**Kick-off: rotary stretch blow moulder for 1.5 litre PET bottles**

Regional water bottlers keep asking us for a complete line. We have the oven and the filler, but nothing between them. We need a rotary stretch blow moulder that takes hot preforms from the oven and hands finished bottles to the filler. We expect to sell 20 a year.

**Bottle and output**
- 1.5 litres, 92 mm in diameter, 293 mm from neck ledge to foot, PCO 1881 neck.
- 18,000 bottles an hour.
- The neck must stay sealed for at least 1.0 s, for blowing, cooling and venting.
- Bottlers change preforms often. The speed and depth of stretching must be settings, not parts to swap.

**Fitting the line**
- The neck ledge runs 1,420 mm above the floor. Oven and filler both stand at the rear, and the oven takes its drive from this machine.
- Room: 2.8 m wide, 4.1 m deep, 3.6 m high.
- It must lift in one piece on a 9 t crane.
- The electrical cabinet stands apart.

**Supplies**
- 400 V three-phase, with no more than 22.5 kW of motors installed.
- Blow air at 40 bar, control air at 7 bar, cooling water at 6 bar.

**Safety and upkeep**
- A misplaced preform or a stuck bottle must stop the machine, not break it.
- No mould may be blown unless it is locked, and no mould may open on a lowered stretch rod. This also holds in an emergency stop to IEC 60204-1.
- The halls are damp. Nothing that touches the preform or the blow air may rust.
- A fitter must be able to take out one blowing station without stripping its neighbours.

**Cost**
Aim for a build cost of €250,000 without oven, filler and cabinet. At 20 machines a year, large dedicated tooling won't pay. Processes and suppliers are open.

**Design reasoning**

**What one bottle asks for**

Blow air presses the mould halves apart over the bottle's shadow, down to the separate base: (92 × 175 + 71 × 94) mm² × 4 MPa = 91 kN. This sizes the mould and its lock. The same air pushes a 14 mm stretch rod back with 154 mm² × 4 MPa = 616 N, which sizes the stretching axis.

**Why ten stations**

Stretching gets 85 degrees of the turn, and the nozzle stays seated for 218. With eight stations, 18,000 bottles an hour needs 37.5 rpm. The neck is then sealed for only 0.97 s, and a 400 mm stroke peaks at 1.66 m/s. With ten it needs 30 rpm, which gives 1.21 s and 1.33 m/s. Twelve would be gentler still, but with 1.5 kW an axis and 7.5 kW for the wheel they come to 25.5 kW. Ten come to exactly 22.5 kW.

**A wheel carried from below**

A central shaft with a top bearing would load the roof and fill the middle, where air and water must enter. Instead a bought slewing ring with a 650 mm bore carries a welded drum, 780 mm across, and a 50 mm wheel plate. The cavities run at 870 mm radius. Each station stands on a ductile iron console with four M16 screws and two dowels. At 200 consoles a year a sand-casting pattern pays, and the C-shape leaves the mould free in front.

**Holding 91 kN shut**

Two ribbed carriers swing on one 35 mm shaft, 135 mm behind the cavity. They are cast in 42CrMo4. A rigid lock alone would let the parting line open as the carriers stretch. So one half floats, and blow air behind it, inside an O-ring, presses it forward: 95.4 × 277.4 mm, less the corners, × 4 MPa = 104 kN. The springs that seat this half take back about 6 kN, and the rest still beats the cavity.

The lock sits 134 mm in front, so it takes about half. Two 25 mm pins pass through interleaved lugs in double shear: 53 kN / (4 × 491 mm²) = 27 MPa. A separate 20 mm bar lifts the pins by 44 mm and bears none of the blow load.

The halves are 7075 aluminium, milled, drilled for water and hard anodised. One design serves both carriers, which halves the programs and spares.

**Ten stretching axes**

One fixed cam could drive all the rods, but each new stretch curve would mean a new cam. The brief rules that out, so each rod has a servo. A toothed belt on a 60 mm pulley would need 616 N × 0.03 m = 18.5 N m, and so ten reducers. A 20 mm ball screw of 30 mm lead lets a 4.8 N m motor drive directly: 2π × 4.8 × 0.9 / 0.03 = 905 N, against 616 N. At 3,000 rpm it reaches 1.5 m/s.

Two profile rails guide the carriage inside an extruded aluminium body. At 200 bodies a year the die is small money, and the section needs only sawing, drilling, tapping and anodising. At full stroke the rod's tip stands 3 mm above the base mould. A hard stop ends any overrun 1 mm short of it.

**Sealing the neck**

A 63 mm cylinder at 7 bar presses the nozzle down with 2.2 kN. The blow air lifts it with an estimated 1.1 kN. A fixed cam at the rear raises any nozzle that has stayed down. Rod, nozzle, neck plates and gripper jaws are stainless 304; the air block is anodised aluminium.

**One motor for everything that must stay in step**

Wheel and grippers may never lose their timing, so belts and gears join them to one 7.5 kW motor. Its 49 N m pass an 11:1 gearbox and a 4:1 ring gear: 49 × 44 × 0.92 = 2,000 N m at 33 rpm. The turning parts come to an estimated 1,600 kg m², so starting takes about 3 s before friction.

Two transfer wheels with five grippers each turn twice as fast as the carousel. Rigid grippers at 522 mm radius would pass the moulds at 3.6 m/s against 3.0. An eccentric groove swings the arms back to match. A spare pulley under the infeed wheel drives the oven.

Cams on the frame open, close, lock and unlock the moulds. They are flat or rolled wear steel, laser cut, with only the track milled.

**When a bottle jams**

The closing cam is pivoted and held by a 1.7 kN gas spring. A mould that can't shut swings it and trips the drive. The locking cam yields in the same way if the pins can't go home. The nozzle seats only 12 degrees after locking, too soon for the wheel to stop, so this trip must also hold the blow valves shut. Each transfer wheel has a clutch that lets go at 150 N m.

In an emergency stop the air is vented and the wheel brakes under power while the rods rise. A rod needs at most 0.43 s, or 85 degrees at full speed. A rod that is still fully down has at least 149 degrees left before its mould unlocks.

**A frame that is sawn and welded**

A cast base would need a pattern over three metres long for 20 pieces a year, and the cost aim rules it out. The base is folded and hollow steel sections under a 40 mm bed plate. Above it stand 100 × 100 × 4 mm tubes, sawn, welded and painted. Aluminium profile would save the welding, but it has a third of steel's stiffness for the same section and needs a bracket at every node. Only seats for bearings, rings, stations and stretching axes are machined after welding.

Four lifting lugs are 30 mm thick. If two carry all 8 t, each sees 39 kN over (181 − 60) × 30 mm², or 11 MPa.

**Air, water and current onto a turning wheel**

A four-way rotary union sits on the axis, fed by hoses through the base. With the servo drives in the cabinet, ten sets of motor and encoder leads would have to cross the slip ring. The drives therefore ride on the wheel, and only power, 24 V, the bus, two stop channels and earth cross. Hoses to mould and nozzle hang in loops that follow the movement.

**Building it and getting at it**

Base and lower frame are welded first. Then come slewing ring, drum, main drive and mould cams. Stations are built on a bench and lowered in, followed by transfer table, belts, slip ring and roof. Eight M16 screws hold the roof, and the slip ring's pin and cable must be freed from it. With it off, a station turned to the front, and its hoses and cables parted, that station lifts out after four screws.

**Check against the brief**

- Bottle: not shown. The cavity is 92 × 293 mm with no allowance for shrinkage, and holds about 1.66 litres, not 1.5. Its shape and the fill level have to be settled with the buyer.
- Output: met, 1,450 / 44 rpm × 10 × 60 = 19,770 an hour.
- Sealed time: met, 1.10 s at that top speed, against 1.0 s.
- Stretching by settings: met. At top speed the rod peaks at 1.46 of 1.50 m/s, so sharper curves need a slower wheel.
- Neck height and rear transfer: met, ledge at 1,420 mm.
- Oven drive: pulley provided; what the oven takes from the 7.5 kW is to be tested.
- Room: met by the frame, 2.50 × 3.69 × 3.21 m in 2.8 × 4.1 × 3.6 m. The guard panels must fit into what is left.
- Crane: 8 t is an estimate, to be weighed.
- Motors: met, 22.5 kW with nothing spare.
- Air and water: connections provided; flow to be tested.
- Jams and locking: trips provided; their forces are to be tested, and the interlock with the blow valves has to be worked out before release.
- Emergency stop: missed as drawn, and still to be tested, above all on a power cut. No mechanical cam backs up the rods, so this rests on drives and control. A rod whose drive fails stays down while the wheel runs on, so a fixed cam must raise it before its mould unlocks; the force it needs against the servo's brake has to be worked out. The model that follows still lacks this cam, and I won't release it without one.
- Rust: met. The blow air behind the floating half touches the steel seat of its carrier, which would rust if left bare. That seat and its air port are chemically nickel-plated, 25 µm thick, with the other fits masked. The seat is bored to 160.05 mm and ends at 160, and the port's thread is cut 0.1 mm over.
- Station removal: not shown. The neighbours stay whole, but the roof must come off, and over the 2.18 m front rail the station's top rises to 4.4 m, where the brief gives 3.6 m. I must ask the buyer whether the hall is higher; if it isn't, roof and front rail must be redrawn to let the station out forwards. The cam for the rods must leave the front open.
- Cost: not costed; parts and labour have to be added up against the €250,000. The welded frame, flat-cut cams, shared mould half and bought linear parts serve it.

The ring gear is open and greased by hand, a chore I accept to keep the drive simple. But its mesh with the pinion can draw in a hand, so a fixed cover surrounds the pinion: a 273 mm steel tube with a window for gear and drum flange, and gaps of at most 5 mm to them and to the bed. It is screwed to the pinion's pedestal and comes out only with it. Grease goes in at a nipple on the left edge of the base, which the guard panels, not in the model yet and needed before release, must leave free, and a line takes it to the pinion's teeth.

design.py (build123d, millimetres) builds the pieces and their assembly, and ends with product, the parts list, where each made piece names the folder of its shop programs. Part 1 of 6:

FILE: design.py
"""Rotary stretch blow moulder for PET bottles: ten stations with servo stretch modules, and two transfer wheels."""
import math
from collections import defaultdict, namedtuple

from build123d import *


UP, DOWN, OUT, IN, RIGHT, LEFT = (0, 0, 1), (0, 0, -1), (1, 0, 0), (-1, 0, 0), (0, 1, 0), (0, -1, 0)
ORIGIN = (0, 0, 0)
LOW = (Align.CENTER, Align.CENTER, Align.MIN)
CUT = Mode.SUBTRACT

# Metric screws: pitch, clearance hole, head, hexagon socket, counterbore
Metric = namedtuple("Metric", "pitch clear head socket counterbore")
METRIC = {4: Metric(0.7, 4.5, 7, 3, 8), 5: Metric(0.8, 5.5, 8.5, 4, 10), 6: Metric(1, 6.6, 10, 5, 11), 8: Metric(1.25, 9, 13, 6, 15),
          10: Metric(1.5, 11, 16, 8, 18), 12: Metric(1.75, 13.5, 18, 10, 20), 16: Metric(2, 17.5, 24, 14, 26), 20: Metric(2.5, 22, 30, 17, 33)}
LEAD_IN = 0.5  # chamfer at the mouths of round fits
PLAY = 0.2  # end play of plain pivots
BEARING_FIT, BEARING_FLOAT = 0.02, 2  # the seats of locating outer rings are N7; floating ones have this room
BUSH_FIT, DOWEL_FIT = 0.04, 0.03  # interference of bushes and dowels; a bush is drawn as supplied, and its bore closes by as much when it is pressed in
DOWEL_D, DOWEL_L = 10, 40
SHIM_T = 2  # shims are ground to suit when the cams and grippers are set

# Base and frame; the carousel's axis is the origin
HALF_WIDTH, FRONT, BASE_BACK, ROOF_BACK, CANOPY_BACK = 1250, -1380, 1740, 1320, 2310
PAD, PAD_T = 250, 40
PAD_YS = (-1255, -405, 10, 440, 1460)
BEAM_W, BEAM_H, BEAM_WALL = 120, 220, 6
CROSS_BEAM_YS = (FRONT + BEAM_W / 2, -680, -300, 400, 976, BASE_BACK - BEAM_W / 2)
BEAM_OPENINGS = ((-1220, 130), (120, 130), (1475, 225))  # place, length
BEAM_OPENING_H = 130
DECK_T = 10
BASE_TOP = PAD_T + BEAM_H + DECK_T
BED_T = 40
BED_TOP = BASE_TOP + BED_T
LUG_X, LUG_YS, LUG_T, SLING_HOLE_D = 960, (-680, 976), 30, 110
TUBE, TUBE_WALL, TUBE_R, CAP_T = 100, 4, 8, 4
POST_X = HALF_WIDTH - TUBE / 2
SPAN = 2 * (HALF_WIDTH - TUBE)
FRONT_Y, SIDE_POST_Y, MIDDLE_Y, ROOF_Y, BACK_Y = FRONT + TUBE / 2, 830, (FRONT + ROOF_BACK) / 2, ROOF_BACK - TUBE / 2, BASE_BACK - TUBE / 2
LOW_TOP, MID_TOP, ROOF_TOP = 830, 2180, 3210
BRACE_RUN = 365
CANOPY_X = 850
POST_FOOT_T, POST_BOLT = 20, 85
ROOF_BEAM_YS, ROOF_LINK_X = (-500, 570), -300
SHELF_T, GUSSET_PITCH = 10, 170
UPPER_DECK_Z = 2165

# Carousel and main drive
STATIONS, FIRST_STATION, PITCH_R, NECK_Z = 10, 13.5, 870, 1420
MODULE, RING_TEETH, PINION_TEETH, BACKLASH = 6, 164, 41, 0.3
RING_Z, RING_H, RING_STEP = BED_TOP + 40, 80, 10
RING_BORE, RACE_D, INNER_BOLT_D, OUTER_BOLT_D, RING_BOLTS = 650, 800, 700, 910, 24
DRUM_Z, DRUM_D, DRUM_WALL, DRUM_PLATE_T, WHEEL_T = RING_Z + RING_STEP + RING_H, 780, 20, 30, 50
DRUM_FLANGE_D, WHEEL_D, WHEEL_TOP = 1150, 1060, 965
DRUM_H = WHEEL_TOP - DRUM_Z - DRUM_PLATE_T - WHEEL_T
HAND_HOLE_D, HAND_HOLE_Z, HAND_HOLE_ANGLES, DRUM_SEAM = 150, 220, (45, 135, 225, 315), 54
PINION_R, PINION_ANGLE = MODULE * (RING_TEETH + PINION_TEETH) / 2, 210
PINION_Z, PINION_W, CARTRIDGE_Z, PEDESTAL_TOP, PEDESTAL_T = 358, 78, 478, 570, 25
LEG_X, LEG_Y = 30, 215
SHAFT_D, KEY_W, KEY_H, KEY_L, KEY_SEAT = 50, 14, 9, 70, 5.5  # DIN 6885
PULLEY_L, BELT_W, BELT_T, BELT_PITCH = 90, 55, 5, 14  # HTD 14M
PULLEY_Z = 585
MAIN_TEETH, SMALL_TEETH, LARGE_TEETH = 64, 40, 80
MOTOR_AT = (-1040, 499)
IDLER_D, IDLER_L, IDLERS_AT = 180, 64, ((-895, 1135), (250, 1480))
UNION_TOP, SLIP_RING_Z, MAST_D = 1600, 2900, 60
UNION_Z, UNION_FOOT_D, UNION_FOOT_T, UNION_FLANGE_D, UNION_FLANGE_T = 520, 250, 30, 340, 25
STAY_D, STAY_AT, FUSE_BOX_Z = 40, (-120, 0), 2700
SERVICE_AT, HATCH_D, SERVICE_PORTS = (710, 0), 190, ((45, 15), (-45, -15), (0, 60), (0, -60))  # blow air, pilot air, water in and out
SERVICE_HOSES = ((25, "black rubber"), (25, "blue plastic"), (42, "blue plastic"), (42, "red plastic"))

# Mould station; x runs outward from the cavity's axis
HINGE_X, HINGE_D, HINGE_Z, BUSH_D, BUSH_L, BUSH_FLANGE, THRUST_D = -135, 35, 1030, 41, 40, 4, 47
CONSOLE_H, CONSOLE_HALF, CONSOLE_BACK, DRAFT, STOCK = 615, 28, -310, 1.5, 4
CARRIER_Z, CARRIER_H, MOULD_R, SHELL_R, RIB_R, POST_R = 1090, 320, 80, 100, 122, 120
RIBS, RIB_T = (0, 92, 196, 296), 24
KNUCKLE_R, KNUCKLE_T = 32, 50
KNUCKLES = {-1: (0, 216), 1: (54, 270)}  # side -1 carries the catches, side 1 the lock bar
EAR, EAR_R, EAR_Z = (-115, 88), 22, {-1: RIBS[1], 1: RIBS[2]}
LOCK_X, LOCK_D, LOCK_NOSE, LOCK_LUG_R, CATCH_PLAY = 134, 25, (3, 8), 32, 0.2  # two pins, each in double shear, share 53 kN
LOCK_LUGS = {-1: ((75, 97), (214, 236)), 1: ((30, 72), (100, 122), (189, 211), (239, 261))}
LOCK_STOPS, LOCK_STROKE, LOCK_OVERRUN, FINGER_T, FINGER_HALF = (28, 264), 44, 1, 16, 17
FINGER_ZS = [z1 + LOCK_STOPS[1] - LOCK_LUGS[1][-1][1] for _, z1 in LOCK_LUGS[1][1::2]]
LOCK_BAR_Y, LOCK_BAR_D, LOCK_BUSH_D, LOCK_BUSH_L = 47, 20, 24, 16
DETENT_Z, DETENT_DEPTH, LOCK_SHOE_T, LOCK_SHOE_FRONT = 50, 2, 36, 50
LOCK_BAR_Z = CARRIER_Z + LOCK_STOPS[0] - LOCK_STROKE - LOCK_OVERRUN - LOCK_SHOE_T
MOULD_H, MOULD_SCREW_ZS, MOULD_SCREW_ANGLES, MOULD_DOWEL_Z, NECK_PLATE_T = 350, (40, 72, 250, 282), (45, 135), 12, 6
CUSHION_HALF, CUSHION_ZS, CUSHION_R, CUSHION_PORT_Z = 47, (32, 308), 25, 156  # blow air behind the catch carrier's half: 104 kN against the cavity's 91
CORD_D, CORD_GROOVE_W, CORD_GROOVE_DEPTH, CORD_GROOVE_R = 4, 5.4, 3, 1.5
SPRING_SEAT_D, SPRING_SEAT_DEPTH = 22, 2.5  # spot faces that set the preload of the floating half's springs
BOTTLE_R, NECK_R, COLLAR_R, COLLAR_ZS = 46, 13, 51, (-335, -320)  # 1.5 litres, PCO 1881 neck
CRANK_AT, CRANK_PIN, CRANK_D, CRANK_T, LEVER_L = (-206, 100), (-200, 0), 40, 40, 135
CRANK_HUB_R, CRANK_HUB, CRANK_SQUARE, CRANK_BUSH_D, CRANK_COLLAR_D, CRANK_FILLET = 33, 56, 32, 44, 54, 2.5
CRANK_L, LINK_L, LINK_T = math.dist(CRANK_AT, CRANK_PIN), math.dist(EAR, CRANK_PIN), 19.5
CRANK_SWING = -28  # it opens the leading carrier 25 degrees, and the trailing one, past which the bottle leaves, 34
CRANK_Z, CRANK_LUG_ZS, LEVER_Z, LEVER_T = 1226, (905, 1075), 820, 30
ANCHOR_R, ANCHOR_X, ANCHOR_Z, ANCHOR_D = 52, -85, 865, 8
TOE_ZS, GUIDE_Y, GUIDE_D = (795, 845), 62, 20
BASE_PLATE_Z, BASE_PLATE_T, HOLDER_H, BASE_STROKE = 965, 20, 70, 35
BASE_BAR_XS, BASE_ROLLER_Z = (54, 79), 743
ROLLER_D, ROLLER_W, LEVER_ROLLER_D = 47, 24, 62
MANIFOLD_Z, MANIFOLD_T, MANIFOLD_PORTS = 1500, 30, (-18, 18)
HOSE_CLAMP_X, HOSE_CLAMP_Z, HOSE_CLAMP_T, HOSE_CLAMP_PITCH = -252, 1377, 28, 24

# Timing, as the angle at which a station stands: start and end of each move
UNLOCKING, OPENING, BASE_FALL, BASE_RISE, CLOSING, LOCKING = (19, 49), (53, 85), (60, 75), (95, 113), (91, 121), (125, 145)
NOZZLE_UP, NOZZLE_DOWN, STRETCHING, WITHDRAWING = (15, 35), (137, 157), (140, 225), (230, 315)
NOZZLE_RISE, NOZZLE_FALL, GROOVE_ENDS = (35, 50), (130, 145), (31, 141)  # ramps of the safety cam, and ends of the opening cam
CAM_T, CAM_PLAY, BRACKET_T = 20, 0.6, 40
CAM_LEAD, CAM_LEAD_ANGLE = 1.5, 3  # a shallow ramp ahead of each rise picks up a roller that runs off its level
CAM_PLATE_Z, CAM_PLATE_T, CAM_PLATE_RS, CAM_PLATE_ENDS, CAM_RAIL_END, CAM_RAIL_RS = 767, 20, (490, 792), (28, 145), 138, (540, 750)
CAM_POST_R, CAM_POST_ANGLES, CAM_RAIL_ANGLES = 772, (35, 83, 131), {1: (41, 58, 75, 91, 108, 125), -1: (35, 50, 65, 79)}
CLOSING_PINS, CLOSING_GIVE, GAS_SPRING_ANGLE = ((558, 86), (575, 133)), 3, 126  # radius and angle of pivot and stop; the degrees by which a jammed mould swings the cam
LOCK_CAM_GIVE, LOCK_CAM_PIN_Z = 6.5, 1150
BASE_BRACKET_ANGLES, LOCK_BRACKET_ANGLES, HANGER_ANGLES = (67, 106), (43, 49, 123, 134), (40, 73, 107, 140)
SHIM_PITCH, BASE_SHIM_X, LOCK_SHIM_X, HANGER_SHIM_X = 50, 185, 130, 155

# Stretch unit
FOOT_Z, FOOT_T, COLUMN_X, COLUMN, COLUMN_TOP, TOP_PLATE_T = WHEEL_TOP + CONSOLE_H, 20, -205, (100, 120), 2735, 15
SPINE_X, SPINE_T, SPINE_W = -135, 20, 70
SCREW_X, BODY_Z, BODY_L, BODY_HALF, BODY_WALL = -90, 2032, 700, 65, 7
BODY_BACK, BODY_FLOOR, RAIL_SEAT, COVER_X, COVER_T, COVER_HALF = SPINE_X - SCREW_X, -39, -33, 34, 4, 44  # from the screw's axis
RAIL_Y, RAIL_Z, RAIL_L, RAIL_PITCH, GUIDE_H, BLOCK_PITCH = 39, 2060, 580, 120, 24, 100
CARRIAGE_Z, CARRIAGE_L, CARRIAGE_FRONT, TABLE_X, TABLE_T = 2550, 140, 27, 40, 10
HEAD_T, HEAD_DEPTH, FOOT_BLOCK_T, FOOT_BLOCK_H = 18, 87, 14, 24
SCREW_D, LEAD, THREAD_L, NUT_D, STROKE = 20, 30, 590, 39, 400
SERVO, SERVO_L, SERVO_SPIGOT, SERVO_BOLT_D = 100, 230, 95, 115
ROD_D, ROD_TIP_Z, SHELF_Z, SHELF_H = 14, 1535, 2480, 45
GUARD_ZS, GUARD_HALF, GUARD_FRONT, GUARD_BACK, GUARD_T, GUARD_R, GUARD_SCREW_ZS = (1990, 2365), 95, 45, -165, 2, 3, (2040, 2330)
GUARD_SLOT_X, GUARD_SLOT = -75, (24, 240)
BLOCK_Z, BLOCK_H, BLOCK_HALF, BLOCK_YS, NOZZLE_STROKE = 1660, 195, 42, (-100, 55), 35
NOZZLE_RAIL_Z, NOZZLE_RAIL_L, NOZZLE_GUIDE_ZS, NOZZLE_GUIDE_H = 1630, 220, (1690, 1768), 30
CYLINDER_X, CYLINDER_L, CYLINDER_W, CYLINDER_BORE, CYLINDER_PITCH = -78, 115, 75, 63, 56.5  # section and holes to ISO 21287
NOZZLE_L, TIP_L, NOZZLE_THREAD, NOZZLE_THREAD_L, AIR_BORE, AIR_PORT_Z = 142, 81, 30, 16, 18, 60
SPIDER_T, SPIDER_ROOM_D = 6, 25
SLEEVE_FLANGE_T, SLEEVE_L, NOZZLE_ROLLER_X, NOZZLE_ROLLER_H = 12, 115, 85, 42

# Transfer
GRIPPERS, GRIP_R, TRANSFER_X = 5, 522, 627
TRANSFER_Y = math.sqrt((PITCH_R + GRIP_R) ** 2 - TRANSFER_X ** 2)
TABLE_TOP, TABLE_PLATE_T, TABLE_HALF, TABLE_CUT_R, WEB_T = 1000, 20, 1200, 1090, 15
WEB_H = TABLE_TOP - LOW_TOP - 2 * TABLE_PLATE_T
COLUMN_D, COLUMN_TUBE_WALL, COLUMN_FLANGE_T, COLUMN_BEARING_W = 194, 10, 30, 20
DISC_R, DISC_T, DISC_GROOVE_AT, DISC_GROOVE_DEPTH, ARM_ROLLER_D = 405, 40, (0, 23), 18, 35
PIVOT_R, PIVOT_L, ARM_Z, ARM_T, ARM_ROLLER = 190, 120, 1464, 20, (60, 110)
DISC_GROOVE_R = math.dist(DISC_GROOVE_AT, (PIVOT_R + ARM_ROLLER[0], ARM_ROLLER[1]))
PIVOT_FLANGE, STAR_T = 3, 20
STAR_Z = ARM_Z + ARM_T + PIVOT_L - PIVOT_FLANGE
HOUSING_L, ARM_SWING = PIVOT_L - 2 * PIVOT_FLANGE - 1, (-13, 22)
HUB_Z, HUB_L = NECK_Z + SHIM_T, 223
CLUTCH_H, CLUTCH_FLANGE_R, CLUTCH_SLEEVE_D, CLUTCH_DISC_R = 106, 120, 70, 80
JAW_Z, JAW_T, JAW_PIVOT, JAW_STOP_X, JAW_SPRING_X, JAW_SPRING_L = 1422.5, 2.9, (265, 16), 283, 234, 24
JAW_PLAY = 0.1  # ground off the 3 mm sheet, so that the jaw swings freely on a 3 mm shoulder


# Geometry
def polar(r, angle, *z):
    return (r * math.cos(math.radians(angle)), r * math.sin(math.radians(angle)), *z)


def bearing_of(a, b):
    """The direction from a to b."""
    return math.degrees(math.atan2(b[1] - a[1], b[0] - a[0]))


def swung(point, centre, angle):
    x, y = polar(math.dist(point, centre), bearing_of(centre, point) + angle)
    return centre[0] + x, centre[1] + y


def elbow(a, ra, b, rb, near):
    """The point at ra from a and rb from b, on the side of near."""
    d = math.dist(a, b)
    spread = math.degrees(math.acos((ra * ra + d * d - rb * rb) / (2 * ra * d)))
    return min((swung((a[0] + ra, a[1]), a, bearing_of(a, b) + s * spread) for s in (1, -1)), key=lambda p: math.dist(p, near))


def eased(angle, start, end):
    """The cams' harmonic law, from 0 to 1."""
    return (1 - math.cos(math.pi * min(max((angle - start) / (end - start), 0), 1))) / 2


def crank_angle(station):
    """Gentler at the shut end, where the carriers move fastest for the crank."""
    return CRANK_SWING * (eased(station, *OPENING) - eased(station, *CLOSING)) ** 1.1


def bolt_circle(d, count, z, start=0, centre=(0, 0)):
    return [(*swung((centre[0] + d / 2, centre[1]), centre, start + 360 * k / count), z) for k in range(count)]


def grid(xs, ys, zs):
    return [(x, y, z) for x in xs for y in ys for z in zs]


def both(v, middle=0):
    return middle - v, middle + v


def mirrored(half):
    """An outline that is symmetric about its first axis."""
    return [*half, *[(u, -v) for u, v in reversed(half) if v]]


def shifted(points, place):
    return [tuple((place * Pos(*p)).position) for p in points]


def at_height(points, z):
    return [(p[0], p[1], z) for p in points]


# Holes: kind, diameter, depth, the way in, mouths; whether they go through; a thread's pitch; a counterbore or countersink
Holes = namedtuple("Holes", "kind d depth way points through pitch sink_d sink", defaults=(True, 0, 0, 0))


def clear(m, depth, way, points, sink=0):
    return Holes("drill", METRIC[m].clear, depth, way, points, sink_d=METRIC[m].counterbore if sink else 0, sink=sink)


def countersunk(m, depth, way, points):
    return Holes("drill", METRIC[m].clear, depth, way, points, sink_d=2.24 * m)  # ISO 10642


def tapped(m, depth, way, points, through=False, pitch=None):
    return Holes("tap", m, depth, way, points, through, pitch or METRIC[m].pitch)


def drilled(d, depth, way, points, through=True):
    return Holes("drill", d, depth, way, points, through)


def reamed(d, depth, way, points, through=True):
    return Holes("ream", d, depth, way, points, through, sink_d=d + 2 * LEAD_IN)


def bored(d, depth, way, points, through=False):
    return Holes("bore", d, depth, way, points, through, sink_d=d + 2 * LEAD_IN)


def dowel_seats(points, z, depth=DOWEL_L / 2 + 4, through=False):
    """The dowels are pressed into the lower piece of a joint."""
    return reamed(DOWEL_D - DOWEL_FIT, depth, DOWN, at_height(points, z), through)


def dowel_holes(points, depth, z=0, through=True):
    """The upper piece slips over them."""
    return reamed(DOWEL_D + DOWEL_FIT, depth, UP, at_height(points, z), through)


# Features, added to the part that is being built
def drill(table):
    for h in table:
        with Locations(*[Plane(origin=p, z_dir=h.way) for p in h.points]):
            Cylinder(h.d / 2, h.depth, align=LOW, mode=CUT)
            if h.kind == "tap" and not h.through:
                Cylinder((h.d - h.pitch) / 2, h.depth + 2 * h.pitch, align=LOW, mode=CUT)
            if h.sink:
                Cylinder(h.sink_d / 2, h.sink, align=LOW, mode=CUT)
            elif h.sink_d:
                Cone(h.sink_d / 2, h.d / 2, (h.sink_d - h.d) / 2, align=LOW, mode=CUT)


def block(xs, ys, zs, mode=Mode.ADD):
    with Locations((min(xs), min(ys), min(zs))):
        Box(*[abs(b - a) for a, b in (xs, ys, zs)], align=Align.MIN, mode=mode)


def boss(d, length, *points, way=UP, mode=Mode.ADD):
    with Locations(*[Plane(origin=p, z_dir=way) for p in points or [ORIGIN]]):
        Cylinder(d / 2, length, align=LOW, mode=mode)


def outline(points, radius=0, plane=Plane.XY):
    with BuildSketch(plane, mode=Mode.PRIVATE) as sketch:
        Polygon(*points, align=None)
        if radius:
            fillet(sketch.vertices(), radius)
    return sketch.sketch


def layer(points, z0, z1, radius=0, mode=Mode.ADD):
    extrude(outline(points, radius, Plane.XY.offset(z0)), z1 - z0, dir=UP, mode=mode)


def turned(profile, mode=Mode.ADD):
    """A body of revolution about z from (radius, z) corners."""
    revolve(outline(profile, plane=Plane.XZ), Axis.Z, mode=mode)


def corners(xs, ys):
    return [(xs[0], ys[0]), (xs[1], ys[0]), (xs[1], ys[1]), (xs[0], ys[1])]


def wrapped(circles, z=0):
    """The face that a taut line encloses round (x, y, radius) circles, listed anticlockwise."""
    pairs = list(zip(circles, circles[1:] + circles[:1]))
    leaves = [bearing_of(a, b) - math.degrees(math.acos((a[2] - b[2]) / math.dist(a[:2], b[:2]))) for a, b in pairs]

    def rim(c, angle):
        return swung((c[0] + c[2], c[1]), c[:2], angle)

    with BuildSketch(Plane.XY.offset(z), mode=Mode.PRIVATE) as sketch:
        with BuildLine():
            for k, (a, b) in enumerate(pairs):
                wrap = (leaves[k] - leaves[k - 1]) % 360
                ThreePointArc(rim(a, leaves[k - 1]), rim(a, leaves[k] - wrap / 2), rim(a, leaves[k]))
                Line(rim(a, leaves[k]), rim(b, leaves[k]))
        make_face()
    return sketch.sketch


def hexagon(across, z0, z1, mode=Mode.ADD):
    layer([polar(across / math.sqrt(3), 60 * k) for k in range(6)], z0, z1, mode=mode)


def key_seat(width, length, floor, z):
    """A closed keyway on the +x side of an upright shaft."""
    with BuildSketch(Plane.YZ.offset(floor), mode=Mode.PRIVATE) as slot:
        with Locations((0, z)):
            SlotOverall(length, width, rotation=90)
    extrude(slot.sketch, width, dir=OUT, mode=CUT)


def gear_face(teeth):
    """Involute teeth of 20 degrees, one of them on +x."""
    pitch, pressure = MODULE * teeth / 2, math.radians(20)
    base, root, tip = pitch * math.cos(pressure), pitch - 1.25 * MODULE, pitch + MODULE

    def half(r):
        roll = math.acos(min(base / r, 1))
        return math.degrees((math.pi * MODULE / 2 - BACKLASH) / (2 * pitch) + math.tan(pressure) - pressure - math.tan(roll) + roll)

    foot = root + MODULE / 3
    radii = [foot + (tip - foot) * (k / 8) ** 1.5 for k in range(9)]
    edges = []
    for k in range(teeth):
        angle, step = 360 * k / teeth, 360 / teeth
        rising, falling = [[Vector(polar(r, angle + s * half(r))) for r in radii] for s in (-1, 1)]
        before, after = [[polar(root + rise, angle + s * (half(foot) + math.degrees(flare / root))) for rise, flare in ((0, 1.8), (0.5, 0.7))] for s in (-1, 1)]  # the hob's fillets
        edges += [Edge.make_three_point_arc(*before, rising[0]), Edge.make_spline(rising), Edge.make_three_point_arc(rising[-1], polar(tip, angle), falling[-1]),
                  Edge.make_spline(falling[::-1]), Edge.make_three_point_arc(*after, falling[0]),
                  Edge.make_three_point_arc(after[0], polar(root, angle + step / 2), swung(before[0], (0, 0), step))]
    return Face(Wire(edges))


# Stock shapes
def box_tube(length, w=TUBE, h=TUBE, wall=TUBE_WALL):
    """Hollow section standing on z = 0; its corners have a radius of two walls."""
    layer(corners(both(w / 2), both(h / 2)), 0, length, 2 * wall)
    layer(corners(both(w / 2 - wall), both(h / 2 - wall)), 0, length, wall, CUT)


def frame_tube(length, holes=(), **section):
    with BuildPart() as tube:
        box_tube(length, **section)
        drill(holes)
    return tube.part


def ring(outside, bore, length, holes=()):
    with BuildPart() as part:
        boss(outside, length)
        if bore:
            boss(bore, length, mode=CUT)
        drill(holes)
    return part.part


def plate(points, thickness, radius=0, holes=()):
    with BuildPart() as part:
        layer(points, 0, thickness, radius)
        drill(holes)
    return part.part


def lathe_part(profile, holes=()):
    with BuildPart() as part:
        turned(profile)
        drill(holes)
    return part.part


# ---------------------------------------------------------------- Mould station
JAW_SEAT = CARRIER_Z - BUSH_FLANGE - WHEEL_TOP
TOE = [z - WHEEL_TOP for z in TOE_ZS]
CRANK_LUG, CRANK_LUG_XS, CRANK_LUG_YS = [z - WHEEL_TOP for z in CRANK_LUG_ZS], both(33, CRANK_AT[0]), (66, 136)
CONSOLE_FOOT_XS, CONSOLE_FOOT_T, CONSOLE_FLANGE, CONSOLE_TOP_XS, JAW_PAD_XS, BACK_PAD_Z = (-450, -345), 32, 86, (-305, -65), (-172, -92), 465
BOLT_SEAT_Y = 46
CONSOLE_BOLTS = clear(16, CONSOLE_FOOT_T, DOWN, grid((-428, -368), both(62), [CONSOLE_FOOT_T]))
UPRIGHT_BOLTS = clear(12, FOOT_T, DOWN, grid((-283, -142), both(66), [FOOT_T]))
CONSOLE_DOWELS, UPRIGHT_DOWELS = dowel_holes(grid([-408], both(72), [0]), CONSOLE_FOOT_T), dowel_holes(grid([-215], both(74), [0]), FOOT_T)
MANIFOLD_BOLTS = clear(8, MANIFOLD_T, OUT, grid([-MANIFOLD_T], [0], both(46)))
HINGE_SET_Z = HINGE_Z + 25 - WHEEL_TOP
CLAMPING_HOLES = [drilled(6.6, CONSOLE_FLANGE, (0, -s, 0), [(x, s * CONSOLE_FLANGE, z) for x, z in ((-390, 16), (-255, 597), (-175, 597))]) for s in (1, -1)]
CONSOLE_HOLES = [
    CONSOLE_BOLTS,
    CONSOLE_DOWELS,
    dowel_seats(UPRIGHT_DOWELS.points, CONSOLE_H),
    tapped(12, 20, DOWN, at_height(UPRIGHT_BOLTS.points, CONSOLE_H)),
    reamed(HINGE_D, 80, DOWN, [(HINGE_X, 0, CONSOLE_H)]),
    reamed(HINGE_D, 250, DOWN, [(HINGE_X, 0, JAW_SEAT)]),
    reamed(CRANK_BUSH_D, CRANK_LUG[1] - CRANK_LUG[0], UP, [(*CRANK_AT, CRANK_LUG[0])]),
    reamed(25, TOE[1] - TOE[0], UP, grid([0], both(GUIDE_Y), TOE[:1])),
    tapped(10, CONSOLE_HALF - 15, RIGHT, [(HINGE_X, -CONSOLE_HALF, HINGE_SET_Z)], through=True),
    tapped(8, 16, LEFT, [(ANCHOR_X, CONSOLE_HALF, ANCHOR_Z - WHEEL_TOP)]),
    tapped(6, 16, RIGHT, [(HOSE_CLAMP_X, -CONSOLE_HALF, HOSE_CLAMP_Z - WHEEL_TOP)]),
    tapped(8, 18, OUT, [(CONSOLE_BACK, y, z + MANIFOLD_Z - WHEEL_TOP) for _, y, z in MANIFOLD_BOLTS.points]),
]


def drafted(points, radius, y0, y1, mode=Mode.ADD):
    """A cast outline in x and z that narrows from y0 to y1."""
    side = 1 if y1 > y0 else -1
    plane = Plane(origin=(0, y0, 0), x_dir=OUT, z_dir=(0, side, 0))
    extrude(outline([(x, -side * z) for x, z in points], radius, plane), abs(y1 - y0), taper=DRAFT, mode=mode)


def console_casting():
    """The C-frame as cast, parted on y = 0. The cavity's axis is z, and the foot stands on z = 0."""
    top, toe = CONSOLE_H + STOCK, TOE[0] - STOCK
    web = [(-405, 8), (-255, 8), (-65, toe + 8), (0, toe + 8), (0, TOE[1] - 6), (-48, TOE[1] - 6), (JAW_PAD_XS[1], -65), (JAW_PAD_XS[1], JAW_SEAT + STOCK),
           (JAW_PAD_XS[0], JAW_SEAT + STOCK), (-190, 100), (-270, 100), (-300, 150), (-300, 310), (-215, 450), (-176, 475), (-176, 540), (-85, 540),
           (CONSOLE_TOP_XS[1], 570), (CONSOLE_TOP_XS[1], top - 1), (CONSOLE_BACK - STOCK, top - 1), (CONSOLE_BACK - STOCK, BACK_PAD_Z), (-300, 445), (-300, 420), (-405, 295)]
    recess = [(-375, 60), (-310, 60), (-328, 140), (-328, 296), (-250, 440), (-215, 490), (-215, 555), (-275, 555), (-275, 408), (-375, 285)]
    with BuildPart() as casting:
        for side in (1, -1):
            drafted(web, 8, 0, side * CONSOLE_HALF)
            drafted(recess, 10, side * CONSOLE_HALF, side * 14, CUT)
            drafted(corners(CONSOLE_FOOT_XS, (-STOCK, CONSOLE_FOOT_T + STOCK)), 6, 0, side * CONSOLE_FLANGE)
            drafted(corners((CONSOLE_TOP_XS[0], -118), (CONSOLE_H - 34, top)), 6, 0, side * CONSOLE_FLANGE)
            drafted(corners(both(28), (toe, TOE[1])), 6, 0, side * CONSOLE_FLANGE)
            drafted(corners(CRANK_LUG_XS, (CRANK_LUG[0] - 6, CRANK_LUG[1] + 6)), 8, 0, CRANK_LUG_YS[1] if side > 0 else -10)
        drafted([(-247, 23), (-172, -41), (-172, 82), (-247, 82)], 10, -CONSOLE_HALF, -4, CUT)  # evens the wall behind the crank's lug
    return casting.part


def make_console():
    with BuildPart() as console:
        add(console_casting())
        wide = both(150)
        block((-460, -330), wide, (-10, 0), CUT)  # foot
        block((-330, -50), wide, (CONSOLE_H, CONSOLE_H + 10), CUT)  # seat of the upright
        block(both(40), wide, (TOE[0] - 10, TOE[0]), CUT)  # stop face of the guide rods
        block((-180, -80), both(50), (JAW_SEAT, JAW_SEAT + 10), CUT)  # thrust face of the hinge
        block((CONSOLE_BACK - 10, CONSOLE_BACK), wide, (445, CONSOLE_H), CUT)  # seat of the water manifold
        for side in (1, -1):
            block((-460, -335), (side * BOLT_SEAT_Y, side * 100), (CONSOLE_FOOT_T, CONSOLE_FOOT_T + 10), CUT)  # seats of the bolt heads
            z = CRANK_LUG[side > 0]
            block(both(50, CRANK_AT[0]), (CRANK_LUG_YS[0], 150), (z, z + side * 10), CUT)  # thrust faces of the crank shaft
        drill(CLAMPING_HOLES + CONSOLE_HOLES)
    return console.part


def mould_screws(side):
    """The lock carrier's half is screwed tight; the catch carrier's floats on shoulder screws."""
    rows = [clear(8 if side > 0 else 10, POST_R - MOULD_R + 1, polar(-1, side * a, 0), [polar(POST_R, side * a, z) for z in MOULD_SCREW_ZS]) for a in MOULD_SCREW_ANGLES]
    return rows if side > 0 else [row._replace(sink_d=SPRING_SEAT_D, sink=SPRING_SEAT_DEPTH) for row in rows]


def carrier_holes(side):
    lugs, inward = LOCK_LUGS[side], (0, -side, 0)
    holes = [*mould_screws(side),
             reamed(BUSH_D, KNUCKLE_T, UP, grid([HINGE_X], [0], KNUCKLES[side])),
             tapped(12, RIB_T, (0, 0, side), [carrier_pads(side)[0][0]], through=True),
             reamed(DOWEL_D - DOWEL_FIT, RIB_R - MOULD_R + 1, inward, [(0, side * RIB_R, MOULD_DOWEL_Z)])]
    if side < 0:
        return [*holes, *[reamed(LOCK_D + CATCH_PLAY, z1 - z0, DOWN, [(LOCK_X, 0, z1)]) for z0, z1 in lugs[::-1]],
                tapped(12, SHELL_R - MOULD_R + 1, inward, [(0, -SHELL_R, CUSHION_PORT_Z)], True, 1.5)]
    padded = [(LOCK_STOPS[0], lugs[0][1]), *lugs[1:-1], (lugs[-1][0], LOCK_STOPS[1])]
    return [*holes, *[reamed(LOCK_D, z1 - z0, DOWN, [(LOCK_X, 0, z1)]) for z0, z1 in padded[::-1]],
            *[reamed(LOCK_BUSH_D, z1 - z0, DOWN, [(LOCK_X, LOCK_BAR_Y, z1)])._replace(sink_d=LOCK_BUSH_D + 4) for z0, z1 in lugs[::-1]],
            tapped(16, LOCK_LUG_R - 6, IN, [(LOCK_X + LOCK_LUG_R, LOCK_BAR_Y, DETENT_Z)], through=True)]


CARRIER_PARTING, CARRIER_STOCK, PAD_RISE = 1, 3, 1.5
POST_EDGES = [swung((POST_R, v), (0, 0), MOULD_SCREW_ANGLES[0]) for v in both(16)]


def lean(height):
    return height * math.tan(math.radians(DRAFT))


def draft_faces(side, z0, z1):
    """Trims a rib or lug to two faces that lean in both ways from the parting."""
    y, reach = side * CARRIER_PARTING, 150
    edge = [(y - reach, lean(reach)), (y, 0), (y + reach, lean(reach))]
    extrude(outline([(u, z0 + w) for u, w in edge] + [(u, z1 - w) for u, w in reversed(edge)], plane=Plane.YZ), 200, both=True, mode=Mode.INTERSECT)


def carrier_pads(side):
    """Centre, diameter and facing (up 1, down -1) of each milled pad: the link's seat, the thrust faces of the knuckles, the stops of the lock bar."""
    y = side * CARRIER_PARTING
    pads = [((EAR[0], side * EAR[1], EAR_Z[side] + RIB_T * (side < 0)), 24, -side),
            *[((HINGE_X, y, z + KNUCKLE_T * (way > 0)), 50, way) for z in KNUCKLES[side] for way in (-1, 1)]]
    if side > 0:
        pads += [((LOCK_X, y, z), 38, way) for z, way in zip(LOCK_STOPS, (-1, 1))]
    return pads


def carrier_casting(side, stock=CARRIER_STOCK):
    """A ribbed half shell about z, on the +y or -y side, with hinge knuckles behind and lock lugs in front; quenched and tempered to 600 MPa yield."""
    def handed(points):
        return [(x, side * y) for x, y in points]

    (x0, y0), (x1, y1) = POST_EDGES
    rim, (near, far) = CARRIER_PARTING, both(LOCK_LUG_R, LOCK_X)
    with BuildPart() as casting:
        boss(2 * SHELL_R, CARRIER_H)
        for s in (1, -1):  # posts for the mould's screws
            layer(handed([(s * (x0 + lean(y0 - 10)), 10), (s * x0, y0), (s * x1, y1), (s * 55, y1), (s * 45, 70)]), 0, CARRIER_H)
        block(both(200), (side * rim, side * 200), (0, CARRIER_H), Mode.INTERSECT)
        draft_faces(side, 0, CARRIER_H)
        for z in RIBS:
            with BuildPart():
                boss(2 * RIB_R, RIB_T, (0, 0, z))
                layer(handed([(-70, 60), (70, 60), (x1, y1), (x1 - 30, y1 + 30), (30 - x1, y1 + 30), (-x1, y1)]), z, z + RIB_T, mode=Mode.INTERSECT)
                draft_faces(side, z, z + RIB_T)
        for z in KNUCKLES[side]:
            with BuildPart():
                boss(2 * KNUCKLE_R, KNUCKLE_T, (HINGE_X, side * rim, z))
                layer(handed([(HINGE_X - 22, rim), (HINGE_X - 22, 22), (-92, 70), (-85, rim)]), z, z + KNUCKLE_T)
                draft_faces(side, z + PAD_RISE, z + KNUCKLE_T - PAD_RISE)
        with BuildPart():
            boss(2 * EAR_R, RIB_T, (EAR[0], side * EAR[1], EAR_Z[side]))
            layer(handed([(-130, 73), (-92, 40), (-60, 90), (-60, 100), (EAR[0], EAR[1] + EAR_R - 1)]), EAR_Z[side], EAR_Z[side] + RIB_T)
            draft_faces(side, EAR_Z[side], EAR_Z[side] + RIB_T)
        for z0, z1 in LOCK_LUGS[side]:
            with BuildPart():
                tip = lean(LOCK_LUG_R + rim)
                layer(handed([(near + tip, -LOCK_LUG_R), (far - tip, -LOCK_LUG_R), (far, rim), (far - lean(66), 66), (88, 74), (88, rim), (near, rim)]), z0, z1, 3)
                draft_faces(side, z0, z1)
        for (x, y, z), d, way in carrier_pads(side):
            low, high = sorted((z - 10 * way, z + (stock + lean(abs(y) - rim)) * way if stock else z))
            with BuildPart():
                boss(d, high - low, (x, y, low))
                if stock:
                    draft_faces(side, low, high)
        boss(2 * (MOULD_R - stock), CARRIER_H, mode=CUT)
    return casting.part


def make_lock_carrier():
    with BuildPart() as carrier:
        add(carrier_casting(1, 0))
        drill(carrier_holes(1))
    return carrier.part


def make_catch_carrier():
    """Drawn as plated: its seat and air port carry 25 microns of chemical nickel."""
    with BuildPart() as carrier:
        add(carrier_casting(-1, 0))
        drill(carrier_holes(-1))
    return carrier.part


SHOULDER = [(NECK_R, -NECK_PLATE_T), (36, -46), (BOTTLE_R, -100)]  # the bottle's shoulder, an arc
CAVITY_FOOT = [(BOTTLE_R, COLLAR_ZS[1]), (COLLAR_R + 0.5, COLLAR_ZS[1]), (COLLAR_R + 0.5, COLLAR_ZS[0]), (BOTTLE_R, COLLAR_ZS[0]), (BOTTLE_R, -MOULD_H)]
MOULD_OUTSIDE = [(MOULD_R - 1, -MOULD_H), (MOULD_R, 1 - MOULD_H), (MOULD_R, -1 - NECK_PLATE_T), (MOULD_R - 1, -NECK_PLATE_T)]
MOULD_DROP = CARRIER_Z - NECK_Z
VENT_W, VENT_DEPTH, VENT_ZS, RELIEF_XS, RELIEF_DEPTH = 10, 0.1, range(-25, -301, -25), (54, 60), 1.5  # in one parting face of each half
LOCATOR_X, LOCATOR_Z, LOCATOR_D, LOCATOR_BUSH_D, LOCATOR_L = 68, -42, 8, 12, 10

# Water rises beside one parting face, crosses behind the neck, falls beside the other, and rises and falls once more at the back
WATER_D, CROSS_D, TOP_WATER_Z, FOOT_WATER_Z, PLUG_L, PLUG_THREAD_L = 12.5, 10.5, -22, -334, 6, 10
WATER_MOUTHS = [polar(r, a, -MOULD_H) for r, a in ((66, 32), (62, 68), (62, 112), (66, 148))]  # inlet, outlet and two that are plugged
WATER_ENDS = [(UP, WATER_MOUTHS), (DOWN, at_height(WATER_MOUTHS, -NECK_PLATE_T))]


def cross_bore(near, far, z):
    """From the outside, through one upright bore to another; and the thread that sinks its plug below the half's back."""
    a, b = Vector(*near[:2]), Vector(*far[:2])
    way = (b - a).normalized()
    nearest = a - way * a.dot(way)
    mouth, sunk = [math.sqrt(MOULD_R ** 2 - r * r) for r in both(6.5, nearest.length)]
    start, length = nearest - way * mouth, round(mouth - sunk) + PLUG_THREAD_L
    return (drilled(CROSS_D, round((b - start).length) + 1, tuple(way), [(start.X, start.Y, z)], through=False),
            tapped(12, length, tuple(way), [(start.X, start.Y, z)], length > (a - start).length - WATER_D / 2, 1.5))


CROSS_BORES, CROSS_THREADS = zip(*[cross_bore(WATER_MOUTHS[a], WATER_MOUTHS[b], z) for a, b, z in ((3, 0, TOP_WATER_Z), (3, 2, FOOT_WATER_Z), (2, 1, TOP_WATER_Z))])
WATER_THREADS = [tapped(14, PLUG_THREAD_L, way, mouths, pitch=1.5) for way, mouths in WATER_ENDS]
NECK_BOLTS = countersunk(5, NECK_PLATE_T, DOWN, [polar(38, a, 0) for a in (25, 155)])
MOULD_THREADS = [tapped(8, 17, polar(-1, a, 0), [polar(MOULD_R, a, z + MOULD_DROP) for z in MOULD_SCREW_ZS])._replace(sink_d=11, sink=1) for a in MOULD_SCREW_ANGLES]
MOULD_FITS = [reamed(DOWEL_D + 2 * DOWEL_FIT, 12, LEFT, [(0, MOULD_R, MOULD_DOWEL_Z + MOULD_DROP)], False),
              *[reamed(d - DOWEL_FIT, LOCATOR_L + 2, RIGHT, [(x, 0, LOCATOR_Z)], False) for x, d in zip(both(LOCATOR_X), (LOCATOR_BUSH_D, LOCATOR_D))]]
MOULD_HOLES = [*[drilled(WATER_D, (MOULD_H - NECK_PLATE_T) / 2 + 1, way, mouths, through=False) for way, mouths in WATER_ENDS], *CROSS_BORES, *WATER_THREADS, *CROSS_THREADS,
               tapped(5, 13, DOWN, at_height(NECK_BOLTS.points, -NECK_PLATE_T))]


def cushion_line(grow=0):
    """The middle of the cushion's seal, seen from behind the half."""
    return outline(corners(both(CUSHION_HALF + grow), [z + MOULD_DROP + v for z, v in zip(CUSHION_ZS, both(grow))]), CUSHION_R + grow, Plane.XZ)


AIR_GROOVE_ZS = [z + MOULD_DROP - v for z, v in zip(CUSHION_ZS, both(CUSHION_R))]


def make_mould_half():
    """One piece for both carriers; the seal's groove stays empty in the lock carrier."""
    with BuildPart() as half:
        with BuildSketch(Plane.XZ):
            with BuildLine():
                ThreePointArc(*SHOULDER)
                Polyline(SHOULDER[-1], *CAVITY_FOOT, *MOULD_OUTSIDE, SHOULDER[0])
            make_face()
        revolve(axis=Axis.Z, revolution_arc=180)
        block(RELIEF_XS, (0, RELIEF_DEPTH), (-MOULD_H, 0), CUT)
        for z in VENT_ZS:
            block((0, RELIEF_XS[0]), (0, VENT_DEPTH), both(VENT_W / 2, z), CUT)
        floor = MOULD_R - CORD_GROOVE_DEPTH
        with BuildPart(mode=CUT) as grooves:  # the seal's groove, and one that spreads the air
            extrude(cushion_line(CORD_GROOVE_W / 2), MOULD_R + 1, dir=RIGHT)
            extrude(cushion_line(-CORD_GROOVE_W / 2), MOULD_R + 1, dir=RIGHT, mode=CUT)
            boss(2 * floor, MOULD_H, way=DOWN, mode=CUT)
            fillet(grooves.edges().filter_by(lambda edge: math.hypot(*tuple(edge @ 0.5)[:2]) < floor + 0.1), CORD_GROOVE_R)
            extrude(outline(corners(both(CORD_GROOVE_W / 2), AIR_GROOVE_ZS), CORD_GROOVE_R, Plane.XZ), MOULD_R + 1, dir=RIGHT)
            boss(2 * floor, AIR_GROOVE_ZS[1] - AIR_GROOVE_ZS[0] + 2, (0, 0, AIR_GROOVE_ZS[0] - 1), mode=CUT)
        drill(MOULD_THREADS + MOULD_FITS + MOULD_HOLES)
    return half.part


def make_cushion_seal():
    """An O-ring as it lies in its groove, drawn unsqueezed."""
    r, (low, high) = MOULD_R - CORD_GROOVE_DEPTH + CORD_D / 2, [z + MOULD_DROP for z in CUSHION_ZS]
    corner = CUSHION_HALF - CUSHION_R
    flat = [*[(corner * k / 5, low) for k in range(5)], *[swung((corner, low), (corner, low + CUSHION_R), a) for a in range(0, 91, 15)]]
    points = [(x, math.sqrt(r * r - x * x), z) for x, z in flat]
    with BuildPart() as seal:
        with BuildLine():
            Spline(*points, tangents=[OUT, UP])
            Line(points[-1], (*points[-1][:2], (low + high) / 2))
        with BuildSketch(Plane(points[0], z_dir=OUT)):
            Circle(CORD_D / 2)
        sweep()
        mirror(about=Plane.YZ)
        mirror(about=Plane.XY.offset((low + high) / 2))
    return seal.part


def make_neck_plate():
    """The preform's ledge rests on it, and the nozzle presses on both."""
    with BuildPart() as neck:
        with BuildSketch():
            Circle(48)
            Circle(NECK_R, mode=CUT)
            Rectangle(2 * MOULD_R, MOULD_R, align=(Align.CENTER, Align.MIN), mode=Mode.INTERSECT)
        extrude(amount=-NECK_PLATE_T)
        drill([NECK_BOLTS])
    return neck.part


BASE_MOULD_Z, BASE_MOULD_H = BASE_PLATE_Z + BASE_PLATE_T + HOLDER_H, 90
HOLDER_BOLTS = clear(8, BASE_PLATE_T, UP, grid(both(33), [0], [0]))
HEEL_R, HEEL_AT, DOME_H, COLLAR_HALF = 18, 27.5, 5, 25
CHAMBER_D, CHAMBER_H, RECESS_D, RECESS_H, GASKET_T, GASKET_SEAT = 36, 64, 46, 6, 2, 4.4  # the gasket is squeezed by a fifth
GASKET_D = RECESS_D - 2
BASE_VENTS, BASE_VENT_Z = 6, NECK_Z + VENT_ZS[-1] - BASE_MOULD_Z  # from the standing ring out to the halves' lowest vent
BASE_MOULD_HOLES = [tapped(8, 16, UP, HOLDER_BOLTS.points),
                    *[drilled(3, 20, polar(-1, a, 0), [polar(BOTTLE_R, a, BASE_VENT_Z)], through=False) for a in range(0, 360, 360 // BASE_VENTS)],
                    drilled(1, 7, DOWN, bolt_circle(2 * HEEL_AT, BASE_VENTS, BASE_MOULD_H - HEEL_R + 0.1), through=False)]
BOTTLE_BASE = [(HEEL_AT * k / 8, BASE_MOULD_H - HEEL_R + DOME_H * eased(k, 8, 0)) for k in range(9)]


def base_mould_blank():
    """Round, with the bottle's heel and dome above, and a chamber for cooling water below"""
    low, high = [z + NECK_Z - BASE_MOULD_Z + s * PLAY for z, s in zip(COLLAR_ZS, (1, -1))]
    r, rim = BOTTLE_R - 0.1, (HEEL_AT + HEEL_R, BASE_MOULD_H)
    with BuildPart() as blank:
        with BuildSketch(Plane.XZ):
            with BuildLine():
                Polyline(BOTTLE_BASE[0], (0, CHAMBER_H), (CHAMBER_D / 2, CHAMBER_H), (CHAMBER_D / 2, RECESS_H), (RECESS_D / 2, RECESS_H), (RECESS_D / 2, 1), (RECESS_D / 2 + 1, 0), (r, 0),
                         (r, low), (COLLAR_R - 1.5, low), (COLLAR_R, low + 1.5), (COLLAR_R, high - 1.5), (COLLAR_R - 1.5, high), (r, high), (r, BASE_MOULD_H), rim)
                RadiusArc(rim, BOTTLE_BASE[-1], HEEL_R)
                Spline(*BOTTLE_BASE, tangents=[(1, 0), (1, 0)])
            make_face()
        revolve(axis=Axis.Z)
    return blank.part


def make_base_mould():
    """Two tongues are left of its collar; the halves let go of them within 3 degrees of swing."""
    with BuildPart() as base:
        add(base_mould_blank())
        with BuildSketch() as outline_from_above:
            Circle(BOTTLE_R - 0.1)
            Rectangle(2 * COLLAR_HALF, 4 * COLLAR_R)
            fillet(outline_from_above.vertices().filter_by(lambda v: 10 < abs(v.Y) < COLLAR_R), 8.5)
        extrude(amount=BASE_MOULD_H, mode=Mode.INTERSECT)
        drill(BASE_MOULD_HOLES)
    return base.part


HOLDER_R, HOLDER_FLAT, HOLDER_PORT_XS, HOLDER_PORT_Z, HOLDER_TOP = 52, 46, both(12), 35, HOLDER_H + GASKET_SEAT
RISER_D, RISER_THREAD_L = 10, 8
HOLDER_HOLES = [clear(8, HOLDER_H, UP, HOLDER_BOLTS.points), drilled(8, 39, DOWN, grid(HOLDER_PORT_XS, [0], [HOLDER_TOP]), through=False),
                tapped(RISER_D, RISER_THREAD_L + 2, DOWN, [(HOLDER_PORT_XS[1], 0, HOLDER_TOP)], pitch=1),
                drilled(10, HOLDER_FLAT + 6, RIGHT, grid(HOLDER_PORT_XS, [-HOLDER_FLAT], [HOLDER_PORT_Z]), through=False),
                tapped(12, 14, RIGHT, grid(HOLDER_PORT_XS, [-HOLDER_FLAT], [HOLDER_PORT_Z]), pitch=1.5)]


def base_holder_blank():
    stem = TOE_ZS[1] + BASE_STROKE + 1 - BASE_PLATE_Z - BASE_PLATE_T  # guides the spring, and stops the slide on the console's toe
    r = RECESS_D / 2 - 0.03
    return lathe_part([(0, stem), (13, stem), (14, stem + 1), (14, 0), (HOLDER_R - 1, 0), (HOLDER_R, 1), (HOLDER_R, HOLDER_H - 14), (HOLDER_FLAT - 1, HOLDER_H), (r, HOLDER_H),
                       (r, HOLDER_TOP - 1), (r - 1, HOLDER_TOP), (0, HOLDER_TOP)])


def make_base_holder():
    with BuildPart() as holder:
        add(base_holder_blank())
        block(both(HOLDER_R), (-HOLDER_R, -HOLDER_FLAT), (0, HOLDER_H), CUT)  # the hose fittings seal on this flat
        drill(HOLDER_HOLES)
    return holder.part


def make_riser():
    """The water leaves by it from under the chamber's roof, and takes the air along"""
    top = CHAMBER_H - GASKET_SEAT - 1
    with BuildPart() as riser:
        with Locations((0, 0, -RISER_THREAD_L)):
            add(ring(RISER_D, 7, top + RISER_THREAD_L))
        split(bisect_by=Plane((RISER_D / 2, 0, top + 1), z_dir=(1, 0, -1)))
    return riser.part


GUIDE_BOLTS = clear(10, BASE_PLATE_T, DOWN, grid([0], both(GUIDE_Y), [BASE_PLATE_T]))
BASE_BAR_BOLTS = clear(8, BASE_PLATE_T, DOWN, grid([sum(BASE_BAR_XS) / 2], both(10), [BASE_PLATE_T]))
BASE_PLATE_HOLES = [HOLDER_BOLTS, GUIDE_BOLTS, BASE_BAR_BOLTS, drilled(29, BASE_PLATE_T, DOWN, [(0, 0, BASE_PLATE_T)])]


def make_base_plate():
    return plate(mirrored([(-52, 40), (-20, 86), (20, 86), (BASE_BAR_XS[1] + 2, 24)]), BASE_PLATE_T, 8, BASE_PLATE_HOLES)


BASE_BAR_L, BASE_BAR_T = BASE_PLATE_Z - BASE_ROLLER_Z + 24, BASE_BAR_XS[1] - BASE_BAR_XS[0]
BASE_BAR_HOLES = [tapped(8, 20, DOWN, [(0, y, BASE_BAR_L) for _, y, _ in BASE_BAR_BOLTS.points]), reamed(20, BASE_BAR_T, IN, [(BASE_BAR_T / 2, 0, 24)])]


def make_base_roller_bar():
    return plate(corners(both(BASE_BAR_T / 2), both(20)), BASE_BAR_L, holes=BASE_BAR_HOLES)


GUIDE_L = BASE_PLATE_Z - TOE_ZS[0]
GUIDE_ROD_HOLES = [tapped(10, 20, DOWN, [(0, 0, GUIDE_L)])]


def make_guide_rod():
    r = GUIDE_D / 2 - 0.03
    return lathe_part([(0, -8), (14, -8), (15, -7), (15, 0), (r, 0), (r, GUIDE_L - 1), (r - 1, GUIDE_L), (0, GUIDE_L)], GUIDE_ROD_HOLES)


BASE_SPRING = dict(wire=4.5, outer=40, active_coils=12, free_length=150, fitted_length=BASE_PLATE_Z - TOE_ZS[1])
PRESSED_BASE_SPRING = {**BASE_SPRING, "fitted_length": BASE_SPRING["fitted_length"] - BASE_STROKE}


def coil(spring):
    return ring(spring["outer"], spring["outer"] - 2 * spring["wire"], spring["fitted_length"])


def make_base_spring():
    return coil(BASE_SPRING)


def make_base_spring_pressed():
    return coil(PRESSED_BASE_SPRING)


HINGE_L = FOOT_Z - 5 - HINGE_Z


def make_hinge_shaft():
    r = HINGE_D / 2 - 0.02
    return lathe_part([(0, 0), (r - 1, 0), (r, 1), (r, HINGE_L - 1), (r - 1, HINGE_L), (0, HINGE_L)])


HINGE_BLOCK_H, HINGE_BLOCK_SET_Z = 90, 65
HINGE_BLOCK_HOLES = [bored(HINGE_D, HINGE_BLOCK_H, UP, [ORIGIN], through=True), *[tapped(10, 30, (0, -s, 0), [(0, s * 45, HINGE_BLOCK_SET_Z)], through=True) for s in (1, -1)]]


def make_hinge_block():
    """Set on the hinge shaft, it keeps the carriers down."""
    with BuildPart() as part:
        layer(corners(both(36), both(45)), 40, HINGE_BLOCK_H, 14)
        boss(THRUST_D, 40)
        drill(HINGE_BLOCK_HOLES)
    return part.part


CROSS_PIN_D, CROSS_PIN_L = 6, 30
LOCK_BAR_L, LOCK_PIN_L = CARRIER_Z + FINGER_ZS[-1] + FINGER_T - LOCK_BAR_Z, FINGER_ZS[0] - LOCK_LUGS[1][1][0] + LOCK_STROKE

CROSS_PIN_ZS = [LOCK_SHOE_T / 2, *[CARRIER_Z + z + FINGER_T / 2 - LOCK_BAR_Z for z in FINGER_ZS]]


def cross_holes(half, y, zs):
    return drilled(CROSS_PIN_D, 2 * half, OUT, grid([-half], [y], zs))


LOCK_BAR_HOLES = [cross_holes(LOCK_BAR_D / 2, 0, CROSS_PIN_ZS)]


def make_lock_bar():
    """It only moves the pins, and bears none of the blow load. Two grooves take the detent."""
    r, shut = LOCK_BAR_D / 2 - 0.02, CARRIER_Z + DETENT_Z - LOCK_BAR_Z
    floor, mouth = 2.1, 2.1 + DETENT_DEPTH
    grooves = [p for z in (shut - LOCK_STROKE, shut) for p in ((r, z - mouth), (r - DETENT_DEPTH, z - floor), (r - DETENT_DEPTH, z + floor), (r, z + mouth))]
    return lathe_part([(0, 0), (r - 1, 0), (r, 1), *grooves, (r, LOCK_BAR_L - 1), (r - 1, LOCK_BAR_L), (0, LOCK_BAR_L)], LOCK_BAR_HOLES)


FINGER_BOLT = clear(8, FINGER_T, DOWN, [(0, 0, FINGER_T)], sink=9)
FINGER_HOLES = [FINGER_BOLT, reamed(LOCK_BAR_D, FINGER_T, DOWN, [(0, LOCK_BAR_Y, FINGER_T)]), cross_holes(FINGER_HALF, LOCK_BAR_Y, [FINGER_T / 2])]
LOCK_PIN_HOLES = [tapped(8, 16, DOWN, [ORIGIN])]


def make_lock_finger():
    return plate(corners(both(FINGER_HALF), (-FINGER_HALF, LOCK_BAR_Y + FINGER_HALF)), FINGER_T, 6, FINGER_HOLES)


def make_lock_pin():
    """Its nose draws the mould shut from 3.5 mm apart."""
    r, (taper, nose) = LOCK_D / 2 - 0.03, LOCK_NOSE
    return lathe_part([(0, -LOCK_PIN_L), (r - taper, -LOCK_PIN_L), (r, nose - LOCK_PIN_L), (r, -LEAD_IN), (r - LEAD_IN, 0), (0, 0)], LOCK_PIN_HOLES)


LOCK_SHOE_NOSE, LOCK_SHOE_NOTCH, LOCK_SHOE_HALF = 20, 22, 18
LOCK_SHOE_HOLES = [reamed(LOCK_BAR_D, LOCK_SHOE_T, DOWN, [(0, LOCK_BAR_Y, LOCK_SHOE_T)]), cross_holes(LOCK_SHOE_HALF, LOCK_BAR_Y, CROSS_PIN_ZS[:1]),
                   reamed(20, LOCK_SHOE_NOSE, IN, [(LOCK_SHOE_FRONT, 0, LOCK_SHOE_T / 2)])]


def make_lock_shoe():
    """Its notch takes the roller's nut."""
    back, half, end = LOCK_SHOE_FRONT - LOCK_SHOE_NOSE, LOCK_SHOE_HALF, LOCK_BAR_Y + LOCK_SHOE_HALF
    notch = back - LOCK_SHOE_NOTCH
    return plate([(-half, -20), (notch, -20), (notch, 26), (back, 26), (back, -24), (LOCK_SHOE_FRONT, -24), (LOCK_SHOE_FRONT, 35), (half, 35), (half, end), (-half, end)],
                 LOCK_SHOE_T, 8.5, LOCK_SHOE_HOLES)


CRANK_SHAFT_L, LEVER_HUB = CRANK_Z + CRANK_T - LEVER_Z, CRANK_LUG_ZS[0] - BUSH_FLANGE - PLAY - LEVER_Z
HUB_SCREW_ZS = (40, CRANK_SHAFT_L - CRANK_HUB / 2)
SQUARE_ZS = ((0, LEVER_HUB), (CRANK_SHAFT_L - CRANK_HUB, CRANK_SHAFT_L))
FLAT_R = CRANK_SQUARE / 2 - 0.02


def hub_holes(top, length, screw_z):
    """The hole that is broached square, and the set screw's."""
    return [bored(CRANK_SQUARE - 1, length, DOWN, [(0, 0, top)], True)._replace(sink_d=0), tapped(10, 21, OUT, [(-CRANK_HUB_R, 0, screw_z)], True)]
